Hand-over note, customer visit

The customer makes motors, propellers and flight electronics for FPV flying. They want a bare frame for a 10-inch long-range quadcopter, to go out with their own kits. Builders add everything electric. They will make 10,000 a year on their own lines.

What it must do:
- Carry four 10-inch (254 mm) propellers with at least 12 mm between tips.
- Take their motor: four M3 screws on a 19 mm circle, with room for an 8 mm shaft retainer. Full thrust is 40 N a motor. A motor seat may move 4 mm at most under it.
- Survive a 200 N knock at the outermost point.
- Carry 2.5 kg, battery included, strapped on top without slipping. All-up mass is about 3.3 kg.
- Take boards on 30.5 mm square (M3) or 20 mm square (M2), up to 43 mm long and stacked 20 mm high on their grommets. A video transmitter sits behind them on 30.5 (M3), 25 to 25.5 or 20 mm (both M2), with its antenna leaving at the tail.
- Hold a 19 mm wide camera with M2 side screws in the nose, tilting 0 to 40 degrees. In plan, no propeller within 25 degrees of straight ahead.
- Fit a case bay of 420 x 340 x 65 mm without propellers and battery.
- Weigh 235 g bare. Every gram costs range.
- After a crash at one motor, be repairable in the field with one hex key, leaving the boards and the other three motors in place.

It flies outdoors in damp and vibration, and lands on rough ground. Wires must not chafe.

Their shop is typical of the trade: machining and routing, sheet metal, moulding, printing, pressing and die cutting, with regular suppliers of composites, extrusions, rubber and small hardware.

---

**What the loads ask for**

Four motors at 40 N give 160 N. On 3.3 kg all-up, the 2.5 kg payload takes 160 x 2.5 / 3.3, about 120 N, and presses that on whatever carries the battery. Each motor also bends its support over a long lever. The 4 mm limit at the motor seat makes stiffness as important as strength. The frame has no driven axis of its own, so no motor or bearing has to be sized.

**Where the four motors stand**

The motors stand on a rectangle of 331 mm across by 269 mm along. Tips clear each other by 269 - 254 = 15 mm fore and aft, and by 77 mm across.

A square with the same 427 mm diagonal has 302 mm sides and more even gaps, but it puts propellers in the picture. Seen from the camera's pivot, 100 mm ahead of centre, its discs begin about 18 degrees off straight ahead. The wide rectangle moves them to about 29 degrees, past the 25 asked.

**Separate flat arms**

A single cross-shaped plate has the fewest joints. But one crash scraps it, its arms run off the fibres of a 0/90 sheet, and most of the sheet between them is waste. Carbon tubes are the stiffer alternative: 16 mm outside and 14 inside bends under 1 mm at full thrust. They lose because each needs a clamp at both ends and must be set square again after every repair.

I choose four flat arms, each cut with its main fibres lengthwise. All are one piece, two of them turned over.

**Sizing an arm**

The material is 3K twill T300 carbon-epoxy, laid 0/90, with at least 55 GPa and 600 MPa in bending. The plates grip the arm from 168 mm inboard of the motor.

- Bending: 40 N x 168 mm = 6.7 N m. Across the outer screw hole, about 14.8 mm of width remains at 7 mm thick: 6,720 / (14.8 x 7² / 6) = 56 MPa.
- Deflection, taking the 13 mm blade all the way: 40 x 168³ / (3 x 55,000 x 372) = 3.1 mm.

A 6 mm arm would bend 3.1 x (7/6)³ = 4.9 mm, so stiffness sets the 7 mm.

**A root that slides in**

Each arm runs at 35 degrees to the cross axis, and its centre line passes 19 mm ahead of or behind the frame's centre. 

The roots lie between a 3 mm middle plate and a 3 mm clamp plate. Thrust becomes a couple: the arm bears on the middle plate's edge and its inner end, 34 mm further in, pushes the clamp plate with 6.7 N m / 34 mm, about 200 N. An M3 screw at 0.5 N m pulls about 0.5 / (0.2 x 0.003) = 830 N, and each arm has two of its own.

The root has a 5.8 mm throat for the 5.5 mm head of a board screw, and a half notch for a screw on the centre line. Both open lengthwise, so the arm slides home until it stops with its holes in line.

The screws thread into press nuts in the middle plate. Loose nuts would need a second tool underneath the boards.

**The electronics bay**

Four M3 x 30 screws stand 27 mm out of the middle plate. The nut flange takes 1.5 mm, the boards 20 and the lock nut 4: 25.5 mm. Eight bought aluminium standoffs hold the top plate 35 mm away, 8 mm beyond the screw ends. The transmitter's three patterns share a centre 73 mm behind that of the boards. Its 25.5 mm holes are lengthened by 0.35 mm to take 25 as well.

**The battery deck**

The top plate is 3 mm thick and spans 93 mm between its middle standoffs. Triangular windows leave 14.6 mm of material at mid-span. As a simple span it sees 120 x 93 / 8 = 1,400 N mm at full thrust, or 64 MPa. It continues past the standoffs, which lowers this. The sag is at most about 0.7 mm, against the 8 mm gap.

A hard landing sets the thickness. At 20 g the payload presses with 490 N, which would bring a 2 mm plate to about 585 MPa, with no margin, and sag it about 9.6 mm, onto the board screws. At 3 mm it sees 585 x (2/3)² = 260 MPa and sags 9.6 x (2/3)³ = 2.8 mm, for about 8 g more. Its 8 mm screws reach 5 mm into the standoffs; 6 mm ones would reach only 3 mm.

A 3 mm silicone pad stands 1.35 mm above the 1.65 mm screw heads and keeps the battery from sliding. The strap goes round the 31 mm waist.

**Holding the camera without brackets**

Two 2.5 mm plates stand 19 mm apart, with tabs in slots in both decks. Their shoulders are 35.1 mm apart and the standoffs 35, so the top screws pinch them. With both decks 3 mm thick I estimate 200 N a plate; to be tested. Bent metal brackets would need screws of their own. The slots' play lies outward, so cameras up to 19.4 mm go in. A curved slot gives the 40 degrees of tilt.

**Cutting 10,000 sets**

All carbon pieces are routed from flat sheet with diamond-coated cutters and dust extraction. Moulded arms could be shaped in depth, but flat ones need no mould and can be turned over. A 2 mm cutter leaves inner corners of at least 1 mm radius, so the top plate's camera slots have dog-bone ends. Edges get a 0.3 mm chamfer against chafing. The press-nut holes stay sharp so that the flanges seat. The pad is die cut from adhesive-backed sheet. Their shop has all these processes; whether its routers can cut 90,000 carbon pieces a year is still to be worked out.

**Wires**

Motor leads run along the arms under tape. Rounded openings in the middle plate take leads and ties. The battery lead drops through a long window behind the pad, and the antenna leaves by a 9 mm hole between two tie slots. Carbon conducts, so boards must sit on their grommets.

**Assembly and field repair**

1. Press fourteen nuts into the middle plate; fit the board screws and their nuts.
2. Hang the clamp plate on its two centre screws, a turn loose.
3. Slide in each arm and start its two screws, then tighten all ten crosswise.
4. Add the standoffs, camera plates, top plate and pad. The camera goes in before the top screws are tightened.

To change an arm, take out its two screws, ease the centre screw beside it by one turn and draw it out lengthwise. If it binds, ease the other seven too. One 2 mm key does it.

**Check against the brief**

- Propeller gap: met, 15 mm against 12.
- Motor pattern and shaft room: met, 19 mm circle and 9 mm hole for the 8 mm retainer.
- Seat movement: 3.1 mm for the arm alone; the give of the clamped root is to be tested.
- 200 N knock: about 320 MPa in the arm with the force at its very tip, against 600. That is an average: the peak at the outer screw hole must still be worked out, as must a sideways knock, which loads the root's screws. Under an upward knock at the tip, the middle plate's edge takes about 1,300 N and the clamp plate 1,100 N, to be tested.
- Payload of 2.5 kg: met at full thrust, 64 MPa against 600. Grip of pad and strap: to be tested.
- Transmitter and antenna: met, with all three hole patterns and a 9 mm outlet at the tail. Boards: met on the 30.5 mm pattern; on the 20 mm pattern only up to 27 mm wide, since they sit between the M3 screws. A wider one needs M3 x 4 screws there instead, whose heads still guide the arms. The centre screws' tips begin 22 mm from the centre, and a 43 mm board reaches 21.5. A longer one needs 2 mm spacers and a stack no higher than 19 mm.
- Camera: width and tilt met; view met, 29 degrees.
- Case bay: met, 375 x 304 x 56 mm in 420 x 340 x 65.
- Mass: missed. I estimate 288 g against 235. Arms of 6 mm would save some 20 g but break the 4 mm limit. A dearer sheet with more lengthwise fibres could make them stiff enough, yet leaves about 268 g. The model has the 7 mm arms. Release waits for the buyer's answer: is that saving worth its price, and what mass above 235 g can the range bear?
- Field repair: met if the motor's own screws also take the 2 mm key; one to eight more clamp screws must be eased and retightened.
- Damp, vibration and chafing: chamfers are provided; to be tested. Threadlocker isn't in the model yet and must be added for the clamp, standoff and top screws. Touching carbon, the zinc-plated nuts and blackened board screws can rust: they must become stainless or prove themselves in a damp test. The aluminium standoffs, which carbon can corrode too, must also pass that test.
- Rough landings: to be tested. At 20 g the deck sees 260 MPa against 600, and its sag of 2.8 mm leaves 5.2 mm above the board screws. A battery damaged there can catch fire, so the frame must pass a landing test before release.

design.py (build123d, millimetres) builds the pieces and their assembly, and ends with product, the parts list, where each made piece names the folder of its shop programs. Its other words: bodies: what moves as one, the first standing still; joins: how the copies of a body hold; joints: a tree, each at 0 in the pose drawn; after: joints that move first; lifted: off the floor for this move; order: each copy with the way it comes from, and how far; show: about six seconds of the product at work; comes_out: pulls right out; carries: the load of its use; yearly: how many are made in a year; spec: the ratings, loads, sizes and flows of such a product; tools: tool points with their payload.

FILE: design.py
"""Carbon frame of a 10-inch FPV quadcopter. It lies on its back, nose toward +y."""

import math

from build123d import *


SHEET = "3K twill T300 carbon-epoxy, laid 0/90, at least 55 GPa and 600 MPa in bending"  # what is ordered for all plates and arms
LAMINATE = "phenolic laminate"
CARBON = "#3e3e44 plastic"

# Layers, from the floor up
PAD_T = 3  # squeezed by a hard landing, it still keeps the battery off the screw heads
TOP_T = 3  # at 2 mm, a hard landing would press the battery deck onto the board screws
STANDOFF_L = 35  # clear height between the decks
MIDDLE_T = 3
ARM_T = 7
CLAMP_T = 3
TOP_Z = PAD_T
STANDOFF_Z = TOP_Z + TOP_T
MIDDLE_Z = STANDOFF_Z + STANDOFF_L
ARM_Z = MIDDLE_Z + MIDDLE_T
CLAMP_Z = ARM_Z + ARM_T
BELLY_Z = CLAMP_Z + CLAMP_T
EDGE = 0.3  # chamfer on the plates' edges: it spares the wiring and leads screws and tabs in

# Threads and holes
M3 = 3
M3_PITCH = 0.5
M3_CLEAR = 3.2
M2_CLEAR = 2.2  # left sharp in the middle plate, for the small heads and the thin webs
PRESS_NUT_HOLE = 4.25  # KF2-M3 takes 4.22 to 4.30, left sharp so that its flange seats fully

MOTOR_CIRCLE = 19  # "19 x 19" motor base: four M3 on a 19 mm circle
STACK = 30.5  # 30.5 x 30.5 board pattern, M3
MINI_STACK = 20  # 20 x 20 board and video transmitter pattern, M2
VTX_SQUARE, VTX_SQUARE_MIN = 25.5, 25  # 25.5 x 25.5 video transmitter pattern, M2; the holes are lengthened to take 25 x 25 too
CAMERA_W = 19  # 19 mm micro camera, M2 side screws

# Plan of the frame; a place at x > 0 has its twin at -x
MOTOR_X, MOTOR_Y = 165.5, 134.5
ARM_ANGLE = 35
ARM_SCREWS = [(23, 25.5), (23, 35.5)]
LOCK_Y = 23.5  # the centre-line screws, each between two roots
STANDOFFS = [(17.5, 93), (13, 46.5), (13, -46.5), (10.5, -109.5)]
STACK_ACCESS_D = 6.2  # passes an M3 head
MINI_ACCESS_D = 5.2  # passes an M2 head

# Outlines are lists of corners: x, y, radius.
# Arm: x outward from the motor axis
ARM_W = 13
ARM_TAPER_X, ARM_TAPER_R = -125, 200  # from here the arm widens toward its root
MOTOR_PAD = [(-15.5, ARM_W / 2, 9), (-10, 12.8, 3), (-1, 11, 8), (8, 12.8, 3), (11, 9.5, 2), (18, 8, 20), (25.5, 4, 6)]
SHAFT_HOLE_D = 9
SHAFT_NOTCH_L = 12.5
GUARD_HOLE_X = 10.5  # for a skid or tip guard
TIP_WINDOW = [(14.5, 0, 4), (13, 4.5, 1.2), (23, 0, 1.2)]
# Arm root, in the plan of the frame
ROOT_PLAY = 0.05  # off each butting face
ROOT_FRONT = [(8, 33.5, 22), (ROOT_PLAY, 33.5, 0.5)]  # the corner passes a standoff screw's head as the arm is drawn out
ROOT_FORK = [(ROOT_PLAY, 18.5, 0.5), (13.5, 14, 0), (13.5, ROOT_PLAY, 0.5)]
ROOT_BACK = [(19.5, ROOT_PLAY, 0.5), (20.5, 11, 25), (32, 30.5, 20), (43, 40, 60)]  # its inner end lies under the clamp plate
THROAT_L, FORK_R = 7, 2
THROAT_PLAY = 0.3  # round the head of a stack screw, which is the arm's pilot

# Clamp plate, one quarter
WAIST = (13.5, 0, 30)
CLAMP_QUARTER = [(0, 29.5, 28), (31.5, 48, 10), (31.5, 25.5, 13), WAIST]

# Middle plate, one half from nose to tail
SHOULDER_X, SHOULDER_Y, SHOULDER_R = 33, 28, 11  # under the arms
MIDDLE_HALF = [
    (0, 108.5, 12), (8.5, 107, 2), (11.5, 112, 2), (18.5, 107, 10), (21, 98, 20), (21, 91, 4), (17.5, 86.5, 3), (18.5, 55, 25),
    (SHOULDER_X, SHOULDER_Y, SHOULDER_R), WAIST, (SHOULDER_X, -SHOULDER_Y, SHOULDER_R),
    (21, -48.5, 15), (21.5, -58.5, 3), (15, -65.5, 12), (13.5, -78, 2), (22.5, -90, 4), (15.5, -98.5, 3), (14.5, -112.5, 2.5),
    (7.5, -115, 2), (0, -109, 8),
]
EGG_HALF = [(2.7, 8.5, 3.8), (5.7, 2, 14), (5.7, -8.5, 5.5)]  # openings for leads and ties
EGG_YS = (87, -70.5, -96)
LEAD_HOLE_Y, LEAD_HOLE_D = 54, 8.5
PIN_HOLE, PIN_HOLE_D = (5.5, 62.5), 1.5
VTX_Y = -73
STACK_WINDOW_W, STACK_WINDOW_L = 11, 32  # lightens the plate under the boards

# Top plate, one half from nose to tail
DECK_HALF_W = 15.5  # the waist that the battery strap goes round
TOP_HALF = [
    (0, 88, 10.5), (12.5, 106, 2), (19.5, 102, 8), (22.5, 92.5, 9), (17, 83, 14), (17, 42, 5),
    (DECK_HALF_W, 38, 5), (DECK_HALF_W, -38, 5),
    (17, -42, 5), (17, -50, 30), (14.5, -95.5, 3), (17, -99, 2), (13.5, -113.5, 3),
    (9, -113.5, 2), (0, -102.5, 7),  # notch for the antenna mount
]
NOSE_WINDOW = [(0, 77, 2), (5.5, 72, 2), (5.5, 63, 3), (0, 58.5, 2)]
TAIL_WINDOW = [(7.5, -53, 3), (5.5, -86.5, 2), (0, -90.5, 2)]  # for the battery lead
ANTENNA_Y, ANTENNA_D = -97, 9
TIE_SLOT_X, TIE_SLOT_L, TIE_SLOT_W = 7, 6.5, 2.4
TRUSS_WINDOW = [(2.2, 0, 1.5), (11, 8.8, 1.5)]  # four to a bay
TRUSS_BAYS, TRUSS_PITCH = 3, 25.5

# Camera plate: x forward from the camera's pivot, y from the middle plate toward the top plate
CAMERA_Y = 100  # the pivot's station
CAMERA_T = 2.5
CAMERA_X = (CAMERA_W + CAMERA_T) / 2
TAB_L = 6
TAB_PLAY = 0.2  # for thick sheet; the play lies outward, so that a camera of 19 to 19.4 goes in
TAB_END_PLAY = 0.1  # between the flat ends of the top plate's slots
MIDDLE_SLOT_L = 7.7  # overall; the tab's corners sit in its round ends
BONE_L, BONE_D = 3.8, 2  # dog-bone across each end of a top plate slot
PINCH = 0.1  # the top screws spring the decks over the shoulders by this much, with about 200 N a plate
CAMERA_H = STANDOFF_L + PINCH  # between the shoulders
MIDDLE_TABS = (81, 102)
TOP_TABS = (81, 94)
TAB_R = 0.5
RELIEF_D = 2.4  # lets the shoulder beside each tab seat
PIVOT_H = CAMERA_H / 2
CAMERA_OUTLINE = [(-28, 0, 1), (8.5, 0, 0.5), (9.5, 24, 14), (2, CAMERA_H, 1), (-28, CAMERA_H, 1), (-24, PIVOT_H, 25)]
CAMERA_WINDOW = [(-21, 6, 2), (-6, 6, 2), (-9, PIVOT_H, 12), (-2, 29, 2), (-21, 29, 2), (-19, PIVOT_H, 25)]
TILT_R, TILT_RANGE, TILT_SLOT_W = 8, 40, 2.4  # slot for the camera's lower screw, clear of the standoff

PAD_QUARTER = [(9, 52, 3), (9, 42, 2), (14.5, 42, 3)]  # a tongue at each end carries the battery between two screw heads

# Bought parts
BUTTON_D, BUTTON_H, BUTTON_RIM, BUTTON_FLAT, BUTTON_KEY = 5.7, 1.65, 0.25, 2.6, 2  # ISO 7380 M3
CAP_D, CAP_H, CAP_KEY = 5.5, 3, 2.5  # ISO 4762 M3
NUT_AF, NUT_H, NUT_COLLAR_D, LOCK_NUT_H = 5.5, 2.4, 5.2, 4  # ISO 10511 M3
PRESS_NUT_D, PRESS_NUT_H, KNURL_L = 5.56, 1.5, 1.5  # broaching nut KF2-M3
KNURL_D = 4.3  # drawn plain; its teeth are truly 4.68 across, and cut into the hole's wall
STANDOFF_D, COLLAR_D, COLLAR_L = 5, 5.5, 5  # stepped M3 standoff, with a collar at each end
STANDOFF_EDGE, THREAD_L = 0.1, 10
CLAMP_SCREW_L = 16  # passes right through its press nut, with thick sheets too; the tip stands beside the boards and below them
STANDOFF_SCREW_L, TOP_SCREW_L, STACK_SCREW_L = 8, 8, 30
STACK_H = 22  # the stack nuts wait here on their nylon inserts for the builder's two boards and their grommets

ON_FLOOR = (Align.CENTER, Align.CENTER, Align.MIN)


def both_sides(places):
    return [(side * x, y) for x, y in places for side in (1, -1)]


def square(pitch, y=0):
    return both_sides([(pitch / 2, y + pitch / 2), (pitch / 2, y - pitch / 2)])


def across_x(half):
    """All corners of an outline whose halves mirror each other at x = 0."""
    return half + [(-x, y, r) for x, y, r in reversed(half) if x]


def across_y(half):
    """All corners of an outline whose halves mirror each other at y = 0."""
    return half + [(x, -y, r) for x, y, r in reversed(half) if y]


def on_arm(x, y, *radius):
    """A place in the plan of the frame, in the arm's own coordinates."""
    spot = Vector(x - MOTOR_X, y - MOTOR_Y).rotate(Axis.Z, -ARM_ANGLE)
    return (spot.X, spot.Y, *radius)


def outline(corners):
    """A face bounded by straight lines and the arcs that round its corners."""
    with BuildSketch() as sketch:
        with BuildLine():
            FilletPolyline([(x, y) for x, y, _ in corners], radius=[r for _, _, r in corners], close=True)
        make_face()
    face = sketch.face()
    return face if face.normal_at().Z > 0 else -face


def face_edges(part):
    """The edges of a plate's two flat sides."""
    levels = part.edges().group_by(Axis.Z)
    return levels[0] + levels[-1]


def tab_places(stations):
    """The middles of the slots for the camera plates' tabs."""
    return both_sides([(CAMERA_X + TAB_PLAY / 2, y) for y in stations])


def dog_bone_slots():
    """The top plate's slots, whose flat ends hold the camera plates fore and aft."""
    between = TAB_L + TAB_END_PLAY - BONE_D
    with BuildSketch() as slots:
        with Locations(tab_places(TOP_TABS)):
            Rectangle(CAMERA_T + TAB_PLAY, between)
            with GridLocations(0, between, 1, 2):
                SlotOverall(BONE_L, BONE_D)
    return slots.sketch


def truss_windows():
    """Triangular windows that leave crossed ribs in the battery deck."""
    triangle = outline(across_y(TRUSS_WINDOW))
    with BuildSketch() as windows:
        with GridLocations(0, TRUSS_PITCH, 1, TRUSS_BAYS), PolarLocations(0, 4):
            add(triangle)
    return windows.sketch


ARM_BOLTS = both_sides([(x, end * y) for end in (1, -1) for x, y in ARM_SCREWS])
LOCK_BOLTS = [(0, LOCK_Y), (0, -LOCK_Y)]
PRESS_NUTS = ARM_BOLTS + LOCK_BOLTS + square(STACK)


def make_arm():
    root = [on_arm(*corner) for corner in ROOT_FRONT + ROOT_FORK + ROOT_BACK]
    blade = across_y([(ARM_TAPER_X, ARM_W / 2, ARM_TAPER_R), *MOTOR_PAD])
    blank, window = outline(root + blade[::-1]), outline(across_y(TIP_WINDOW))
    throat, notch = Vector(on_arm(STACK / 2, STACK / 2)), Vector(on_arm(0, LOCK_Y))
    mouth = throat - Vector(THROAT_L, 0)
    with BuildPart() as arm:
        with BuildSketch() as plan:
            add(blank)
            # Throat and notch open along the arm: it slides home onto a stack screw's head and a centre-line screw
            SlotCenterPoint(mouth, throat, CAP_D + THROAT_PLAY, mode=Mode.SUBTRACT)
            fillet(plan.vertices().sort_by_distance(mouth)[:2], FORK_R)
            SlotCenterPoint(notch - Vector(M3_CLEAR, 0), notch, M3_CLEAR, mode=Mode.SUBTRACT)
            Circle(SHAFT_HOLE_D / 2, mode=Mode.SUBTRACT)
            SlotOverall(SHAFT_NOTCH_L, M3_CLEAR, mode=Mode.SUBTRACT)
            add(window, mode=Mode.SUBTRACT)
        extrude(amount=ARM_T)
        with PolarLocations(MOTOR_CIRCLE / 2, 4, start_angle=45):
            Hole(M3_CLEAR / 2)
        with Locations((GUARD_HOLE_X, 0), *[on_arm(*screw) for screw in ARM_SCREWS]):
            Hole(M3_CLEAR / 2)
        chamfer(face_edges(arm), EDGE)
    return arm.part


def make_clamp_plate():
    blank = outline(across_x(across_y(CLAMP_QUARTER)))
    with BuildPart() as plate:
        extrude(blank, CLAMP_T)
        with Locations(ARM_BOLTS + LOCK_BOLTS):
            Hole(M3_CLEAR / 2)
        with Locations(square(STACK)):
            Hole(STACK_ACCESS_D / 2)
        with Locations(square(MINI_STACK)):
            Hole(MINI_ACCESS_D / 2)
        chamfer(face_edges(plate), EDGE)
    return plate.part


def make_middle_plate():
    blank, egg = outline(across_x(MIDDLE_HALF)), outline(across_x(EGG_HALF))
    far, near = (pitch / math.sqrt(2) for pitch in (VTX_SQUARE, VTX_SQUARE_MIN))
    with BuildPart() as plate:
        with BuildSketch():
            add(blank)
            with Locations(tab_places(MIDDLE_TABS)):
                SlotOverall(MIDDLE_SLOT_L, CAMERA_T + TAB_PLAY, rotation=90, mode=Mode.SUBTRACT)
            with Locations([(0, y) for y in EGG_YS]):
                add(egg, mode=Mode.SUBTRACT)
            SlotOverall(STACK_WINDOW_L, STACK_WINDOW_W, rotation=90, mode=Mode.SUBTRACT)
        extrude(amount=MIDDLE_T)
        with Locations(both_sides(STANDOFFS) + square(STACK, VTX_Y)):
            Hole(M3_CLEAR / 2)
        with Locations((0, LEAD_HOLE_Y)):
            Hole(LEAD_HOLE_D / 2)
        with Locations(both_sides([PIN_HOLE])):
            Hole(PIN_HOLE_D / 2)
        chamfer(face_edges(plate), EDGE)
        with Locations(PRESS_NUTS):
            Hole(PRESS_NUT_HOLE / 2)
        with Locations(square(MINI_STACK) + square(MINI_STACK, VTX_Y)):
            Hole(M2_CLEAR / 2)
        with BuildSketch():
            with Locations((0, VTX_Y)), PolarLocations((far + near) / 2, 4, start_angle=45):
                SlotCenterToCenter(far - near, M2_CLEAR)
        extrude(amount=MIDDLE_T, mode=Mode.SUBTRACT)
    return plate.part


def make_top_plate():
    blank = outline(across_x(TOP_HALF))
    openings = [outline(across_x(NOSE_WINDOW)), outline(across_x(TAIL_WINDOW)), truss_windows(), dog_bone_slots()]
    with BuildPart() as plate:
        with BuildSketch():
            add(blank)
            add(openings, mode=Mode.SUBTRACT)
            with Locations(both_sides([(TIE_SLOT_X, ANTENNA_Y)])):
                SlotOverall(TIE_SLOT_L, TIE_SLOT_W, rotation=90, mode=Mode.SUBTRACT)
        extrude(amount=TOP_T)
        with Locations(both_sides(STANDOFFS)):
            Hole(M3_CLEAR / 2)
        with Locations((0, ANTENNA_Y)):
            Hole(ANTENNA_D / 2)
        chamfer(face_edges(plate), EDGE)
    return plate.part


def make_camera_plate():
    blank, window = outline(CAMERA_OUTLINE), outline(CAMERA_WINDOW)
    with BuildPart() as plate:
        with BuildSketch():
            add(blank)
            for stations, shoulder, height in ((MIDDLE_TABS, 0, MIDDLE_T), (TOP_TABS, CAMERA_H, TOP_T)):
                with Locations([(y - CAMERA_Y, shoulder) for y in stations]):
                    RectangleRounded(TAB_L, 2 * height, TAB_R)
                    with GridLocations(TAB_L + RELIEF_D, 0, 2, 1):
                        Circle(RELIEF_D / 2, mode=Mode.SUBTRACT)
            add(window, mode=Mode.SUBTRACT)
            with BuildLine(mode=Mode.PRIVATE):
                swing = CenterArc((0, PIVOT_H), TILT_R, -90, TILT_RANGE)
            SlotArc(swing, TILT_SLOT_W, mode=Mode.SUBTRACT)
        extrude(amount=CAMERA_T)
        with Locations((0, PIVOT_H)):
            Hole(M2_CLEAR / 2)
        chamfer(face_edges(plate), EDGE)
    return plate.part


def make_battery_pad():
    blank, windows = outline(across_x(across_y(PAD_QUARTER))), truss_windows()
    with BuildPart() as pad:
        with BuildSketch():
            add(blank)
            add(windows, mode=Mode.SUBTRACT)
        extrude(amount=PAD_T)
    return pad.part


def make_standoff():
    with BuildPart() as standoff:
        Cylinder(STANDOFF_D / 2, STANDOFF_L, align=ON_FLOOR)
        with Locations(Plane.XY, Plane((0, 0, STANDOFF_L), z_dir=(0, 0, -1))):
            Cylinder(COLLAR_D / 2, COLLAR_L, align=ON_FLOOR)
            Cylinder(M3 / 2, THREAD_L, align=ON_FLOOR, mode=Mode.SUBTRACT)
        chamfer(face_edges(standoff).group_by(SortBy.RADIUS)[0], EDGE)
        chamfer(face_edges(standoff).group_by(SortBy.RADIUS)[-1], STANDOFF_EDGE)
    return standoff.part


def make_button_screw(length):
    with BuildPart() as screw:
        with BuildSketch(Plane.XZ):
            with BuildLine():
                Polyline((BUTTON_FLAT / 2, BUTTON_H), (0, BUTTON_H), (0, -length), (M3 / 2, -length), (M3 / 2, 0), (BUTTON_D / 2, 0), (BUTTON_D / 2, BUTTON_RIM))
                RadiusArc((BUTTON_FLAT / 2, BUTTON_H), (BUTTON_D / 2, BUTTON_RIM), BUTTON_D / 2)
            make_face()
        revolve(axis=Axis.Z)
        chamfer(screw.edges().group_by(Axis.Z)[0], EDGE)
        with BuildSketch(Plane.XY.offset(BUTTON_H)):
            RegularPolygon(BUTTON_KEY / 2, 6, major_radius=False)
        extrude(amount=-BUTTON_KEY / 2, mode=Mode.SUBTRACT)
    return screw.part


def make_stack_screw():
    with BuildPart() as screw:
        Cylinder(CAP_D / 2, CAP_H, align=ON_FLOOR)
        with Locations((0, 0, -STACK_SCREW_L)):
            Cylinder(M3 / 2, STACK_SCREW_L, align=ON_FLOOR)
        chamfer(face_edges(screw), EDGE)
        with BuildSketch(Plane.XY.offset(CAP_H)):
            RegularPolygon(CAP_KEY / 2, 6, major_radius=False)
        extrude(amount=-CAP_H / 2, mode=Mode.SUBTRACT)
    return screw.part


def make_stack_nut():
    with BuildPart() as nut:
        with BuildSketch():
            RegularPolygon(NUT_AF / 2, 6, major_radius=False)
        extrude(amount=NUT_H)
        Cylinder(NUT_COLLAR_D / 2, LOCK_NUT_H, align=ON_FLOOR)
        chamfer(nut.edges().group_by(Axis.Z)[-1], EDGE)
        Hole(M3 / 2)
    return nut.part


def make_press_nut():
    with BuildPart() as nut:
        Cylinder(PRESS_NUT_D / 2, PRESS_NUT_H, align=ON_FLOOR)
        with Locations((0, 0, -KNURL_L)):
            Cylinder(KNURL_D / 2, KNURL_L, align=ON_FLOOR)
        chamfer(nut.edges().group_by(Axis.Z)[0], EDGE)
        Hole(M3 / 2)
    return nut.part


def arm_way(side, end):
    """The direction from an arm's root to its tip."""
    return [side * math.cos(math.radians(ARM_ANGLE)), end * math.sin(math.radians(ARM_ANGLE)), 0]


def arm_place(side, end):
    """Arms on one diagonal lie face up, those on the other are turned over."""
    x, y, _ = arm_way(side, end)
    heading = math.degrees(math.atan2(y, x))
    lie = Location() if side == end else Pos(0, 0, ARM_T) * Rot(180, 0, 0)
    return Pos(side * MOTOR_X, end * MOTOR_Y, ARM_Z) * Rot(0, 0, heading) * lie


CORNERS = [(1, 1), (-1, 1), (-1, -1), (1, -1)]
OVER = Rot(180, 0, 0)

if __name__ == "__main__":
    arm, camera_plate, standoff = make_arm(), make_camera_plate(), make_standoff()
    clamp_screw, standoff_screw, top_screw = (make_button_screw(n) for n in (CLAMP_SCREW_L, STANDOFF_SCREW_L, TOP_SCREW_L))
    stack_screw, stack_nut, press_nut = make_stack_screw(), make_stack_nut(), make_press_nut()
    camera_planes = [Plane((x + CAMERA_T / 2, CAMERA_Y, MIDDLE_Z + PINCH / 2), x_dir=(0, 1, 0), z_dir=(-1, 0, 0)) for x in (CAMERA_X, -CAMERA_X)]
    assembly = Compound(children=[
        Pos(0, 0, MIDDLE_Z) * make_middle_plate(),  # Middle plate-1
        *[Pos(x, y, MIDDLE_Z) * OVER * press_nut for x, y in PRESS_NUTS],  # Press nut
        *[arm_place(side, end) * arm for side, end in CORNERS],  # Arm
        Pos(0, 0, CLAMP_Z) * make_clamp_plate(),  # Clamp plate-1
        *[Pos(x, y, BELLY_Z) * clamp_screw for x, y in ARM_BOLTS + LOCK_BOLTS],  # Clamp screw
        *[Pos(x, y, ARM_Z) * stack_screw for x, y in square(STACK)],  # Stack screw
        *[Pos(x, y, MIDDLE_Z - STACK_H) * OVER * stack_nut for x, y in square(STACK)],  # Stack nut
        *[Pos(x, y, STANDOFF_Z) * standoff for x, y in both_sides(STANDOFFS)],  # Standoff
        *[Pos(x, y, ARM_Z) * standoff_screw for x, y in both_sides(STANDOFFS)],  # Standoff screw
        *[plane.location * camera_plate for plane in camera_planes],  # Camera plate
        Pos(0, 0, TOP_Z) * make_top_plate(),  # Top plate-1
        *[Pos(x, y, TOP_Z) * OVER * top_screw for x, y in both_sides(STANDOFFS)],  # Top screw
        Pos(0, 0, TOP_Z - PAD_T) * make_battery_pad(),  # Battery pad-1
    ])


def copies(name, count):
    return [f"{name}-{n}" for n in range(1, count + 1)]


def m3_thread(z0, z1, male=False):
    return {"male": male, "d": M3, "pitch": M3_PITCH, "from": [0, 0, z0], "to": [0, 0, z1]}


def clamp_screws(places):
    return [f"Clamp screw-{(ARM_BOLTS + LOCK_BOLTS).index(at) + 1}" for at in places]


def fit_arm(number, side, end):
    """An arm slides in between the plates, which keep it from tipping, and gets its two screws at once."""
    return [{"put": [f"Arm-{number}"], "from": arm_way(side, end), "travel": ARM_OUT},
            {"put": clamp_screws([(side * x, end * y) for x, y in ARM_SCREWS]), "from": FROM_BELLY, "travel": 70}]


FROM_BELLY, FROM_DECK = [0, 0, 1], [0, 0, -1]
POSTS = 2 * len(STANDOFFS)
THRUST = 40  # newtons, an estimate for one 3115 motor with a 10-inch propeller
PAYLOAD_KG = 2.5
DECK_LOAD = 120  # newtons, the payload's share of full thrust

# The frame has no driven axis: motors, boards and wiring are the builder's, and none come with it.
# What moves is the change of an arm: its two screws come out, the centre screw is eased, and the arm is drawn out lengthwise.
SERVICE_SCREWS = {name: (x, -y) for name, (x, y) in zip(("inner screw", "outer screw", "centre screw"), [*ARM_SCREWS, (0, LOCK_Y)])}
SCREW_LIFT = CLAMP_SCREW_L + 2
ARM_OUT = 60  # the root is clear of the plates
SCREW_OUT = 360 * SCREW_LIFT / M3_PITCH
ARM_FREED = {"inner screw": SCREW_OUT, "outer screw": SCREW_OUT, "centre screw": 360}

product = {
    "name": "10-inch FPV quadcopter carbon frame",
    "yearly": 10000,
    "pieces": {
        "Arm": {"folder": "arm", "material": LAMINATE, "sheet": SHEET, "finish": CARBON},
        "Clamp plate": {"folder": "clamp_plate", "material": LAMINATE, "sheet": SHEET, "finish": CARBON},
        "Middle plate": {"folder": "middle_plate", "material": LAMINATE, "sheet": SHEET, "finish": CARBON},
        "Top plate": {"folder": "top_plate", "material": LAMINATE, "sheet": SHEET, "finish": CARBON},
        "Camera plate": {"folder": "camera_plate", "material": LAMINATE, "sheet": SHEET, "finish": CARBON},
        "Battery pad": {"folder": "battery_pad", "material": "silicone", "finish": "black rubber"},
        "Standoff": {"bought": f"round stepped standoff M3 x {STANDOFF_L}, female-female, length within 0.05", "material": "aluminium 6061-T6",
                     "finish": "dark grey anodised aluminium", "grams": 1.6,
                     "threads": [m3_thread(0, THREAD_L), m3_thread(STANDOFF_L, STANDOFF_L - THREAD_L)]},
        "Press nut": {"bought": "broaching press nut KF2-M3, knurled", "material": "steel", "finish": "zinc steel", "grams": 0.35,
                      "threads": [m3_thread(PRESS_NUT_H, -KNURL_L)]},
        "Clamp screw": {"bought": f"ISO7380 M3x{CLAMP_SCREW_L}", "finish": "stainless steel"},
        "Standoff screw": {"bought": f"ISO7380 M3x{STANDOFF_SCREW_L}", "finish": "stainless steel"},
        "Top screw": {"bought": f"ISO7380 M3x{TOP_SCREW_L}", "finish": "stainless steel"},
        "Stack screw": {"bought": f"socket cap screw M3 x {STACK_SCREW_L}, fully threaded", "material": "steel", "finish": "blackened steel", "grams": 1.9,
                        "threads": [m3_thread(0, -STACK_SCREW_L, male=True)]},
        "Stack nut": {"bought": "ISO10511 M3", "finish": "zinc steel"},
    },
    "bodies": {"frame": [], "arm": ["Arm-4"], **{name: clamp_screws([at]) for name, at in SERVICE_SCREWS.items()}},
    # The camera plates need no join: the top screws clamp them between the decks
    "joins": [
        *[[nut, "Middle plate-1", "press"] for nut in copies("Press nut", len(PRESS_NUTS))],
        ["Battery pad-1", "Top plate-1", "glue"],
    ],
    "joints": [
        *[{"name": name, "type": "screw", "on": "frame", "moves": name, "at": [*at, MIDDLE_Z], "axis": FROM_BELLY, "pitch": M3_PITCH,
           "range": [0, SCREW_OUT], "comes_out": True} for name, at in SERVICE_SCREWS.items()],
        {"name": "arm change", "type": "slide", "on": "frame", "moves": "arm", "at": [*SERVICE_SCREWS["outer screw"], ARM_Z + ARM_T / 2], "axis": arm_way(1, -1),
         "range": [0, ARM_OUT], "after": ARM_FREED, "comes_out": True, "lifted": True},  # short of one arm, the frame is held in the hand
    ],
    "show": [
        {"move": ARM_FREED, "seconds": 1.5},
        {"move": {"arm change": ARM_OUT}, "seconds": 1.5},
        {"move": {"arm change": 0}, "seconds": 1.5},
        {"move": dict.fromkeys(SERVICE_SCREWS, 0), "seconds": 1.5},
    ],
    # On the bench the frame is turned right way up for the steps that come from the deck's side
    "order": [
        {"put": ["Middle plate-1"]},
        {"put": copies("Press nut", len(PRESS_NUTS)), "from": FROM_DECK, "travel": 10},
        {"put": copies("Stack screw", 4), "from": FROM_BELLY, "travel": 40},
        {"put": copies("Stack nut", 4), "from": FROM_DECK, "travel": 15},
        # The clamp plate hangs on the two centre screws, one turn short of tight; all ten are tightened crosswise after the last arm
        {"put": ["Clamp plate-1"], "from": FROM_BELLY, "travel": 40},
        {"put": clamp_screws(LOCK_BOLTS), "from": FROM_BELLY, "travel": 70},
        *[step for number, corner in enumerate(CORNERS, 1) for step in fit_arm(number, *corner)],
        {"put": copies("Standoff", POSTS), "from": FROM_DECK, "travel": 30},
        {"put": copies("Standoff screw", POSTS), "from": FROM_BELLY, "travel": 30},
        {"put": copies("Camera plate", 2), "from": FROM_DECK, "travel": 45},
        {"put": ["Top plate-1"], "from": FROM_DECK, "travel": 60},
        {"put": copies("Top screw", POSTS), "from": FROM_DECK, "travel": 80},
        {"put": ["Battery pad-1"], "from": FROM_DECK, "travel": 80},
    ],
    "tools": [{"on": "Battery pad-1", "at": [0, 0, 0], "payload_kg": PAYLOAD_KG}],
    "carries": [{"on": copies("Arm", 4), "newtons": 4 * THRUST}],  # full thrust acts toward the battery deck
    "spec": {
        "size": [373, 303, None],
        "grams": 235,
        "mates": [["Arm-1", f"PCD {MOTOR_CIRCLE}"], *[["Middle plate-1", f"holes {pitch}"] for pitch in (STACK, MINI_STACK, VTX_SQUARE)]],
        "loads": [{"on": "Top plate-1", "newtons": DECK_LOAD, "way": [0, 0, 1], "at": [0, 0, TOP_Z]}],
    },
}
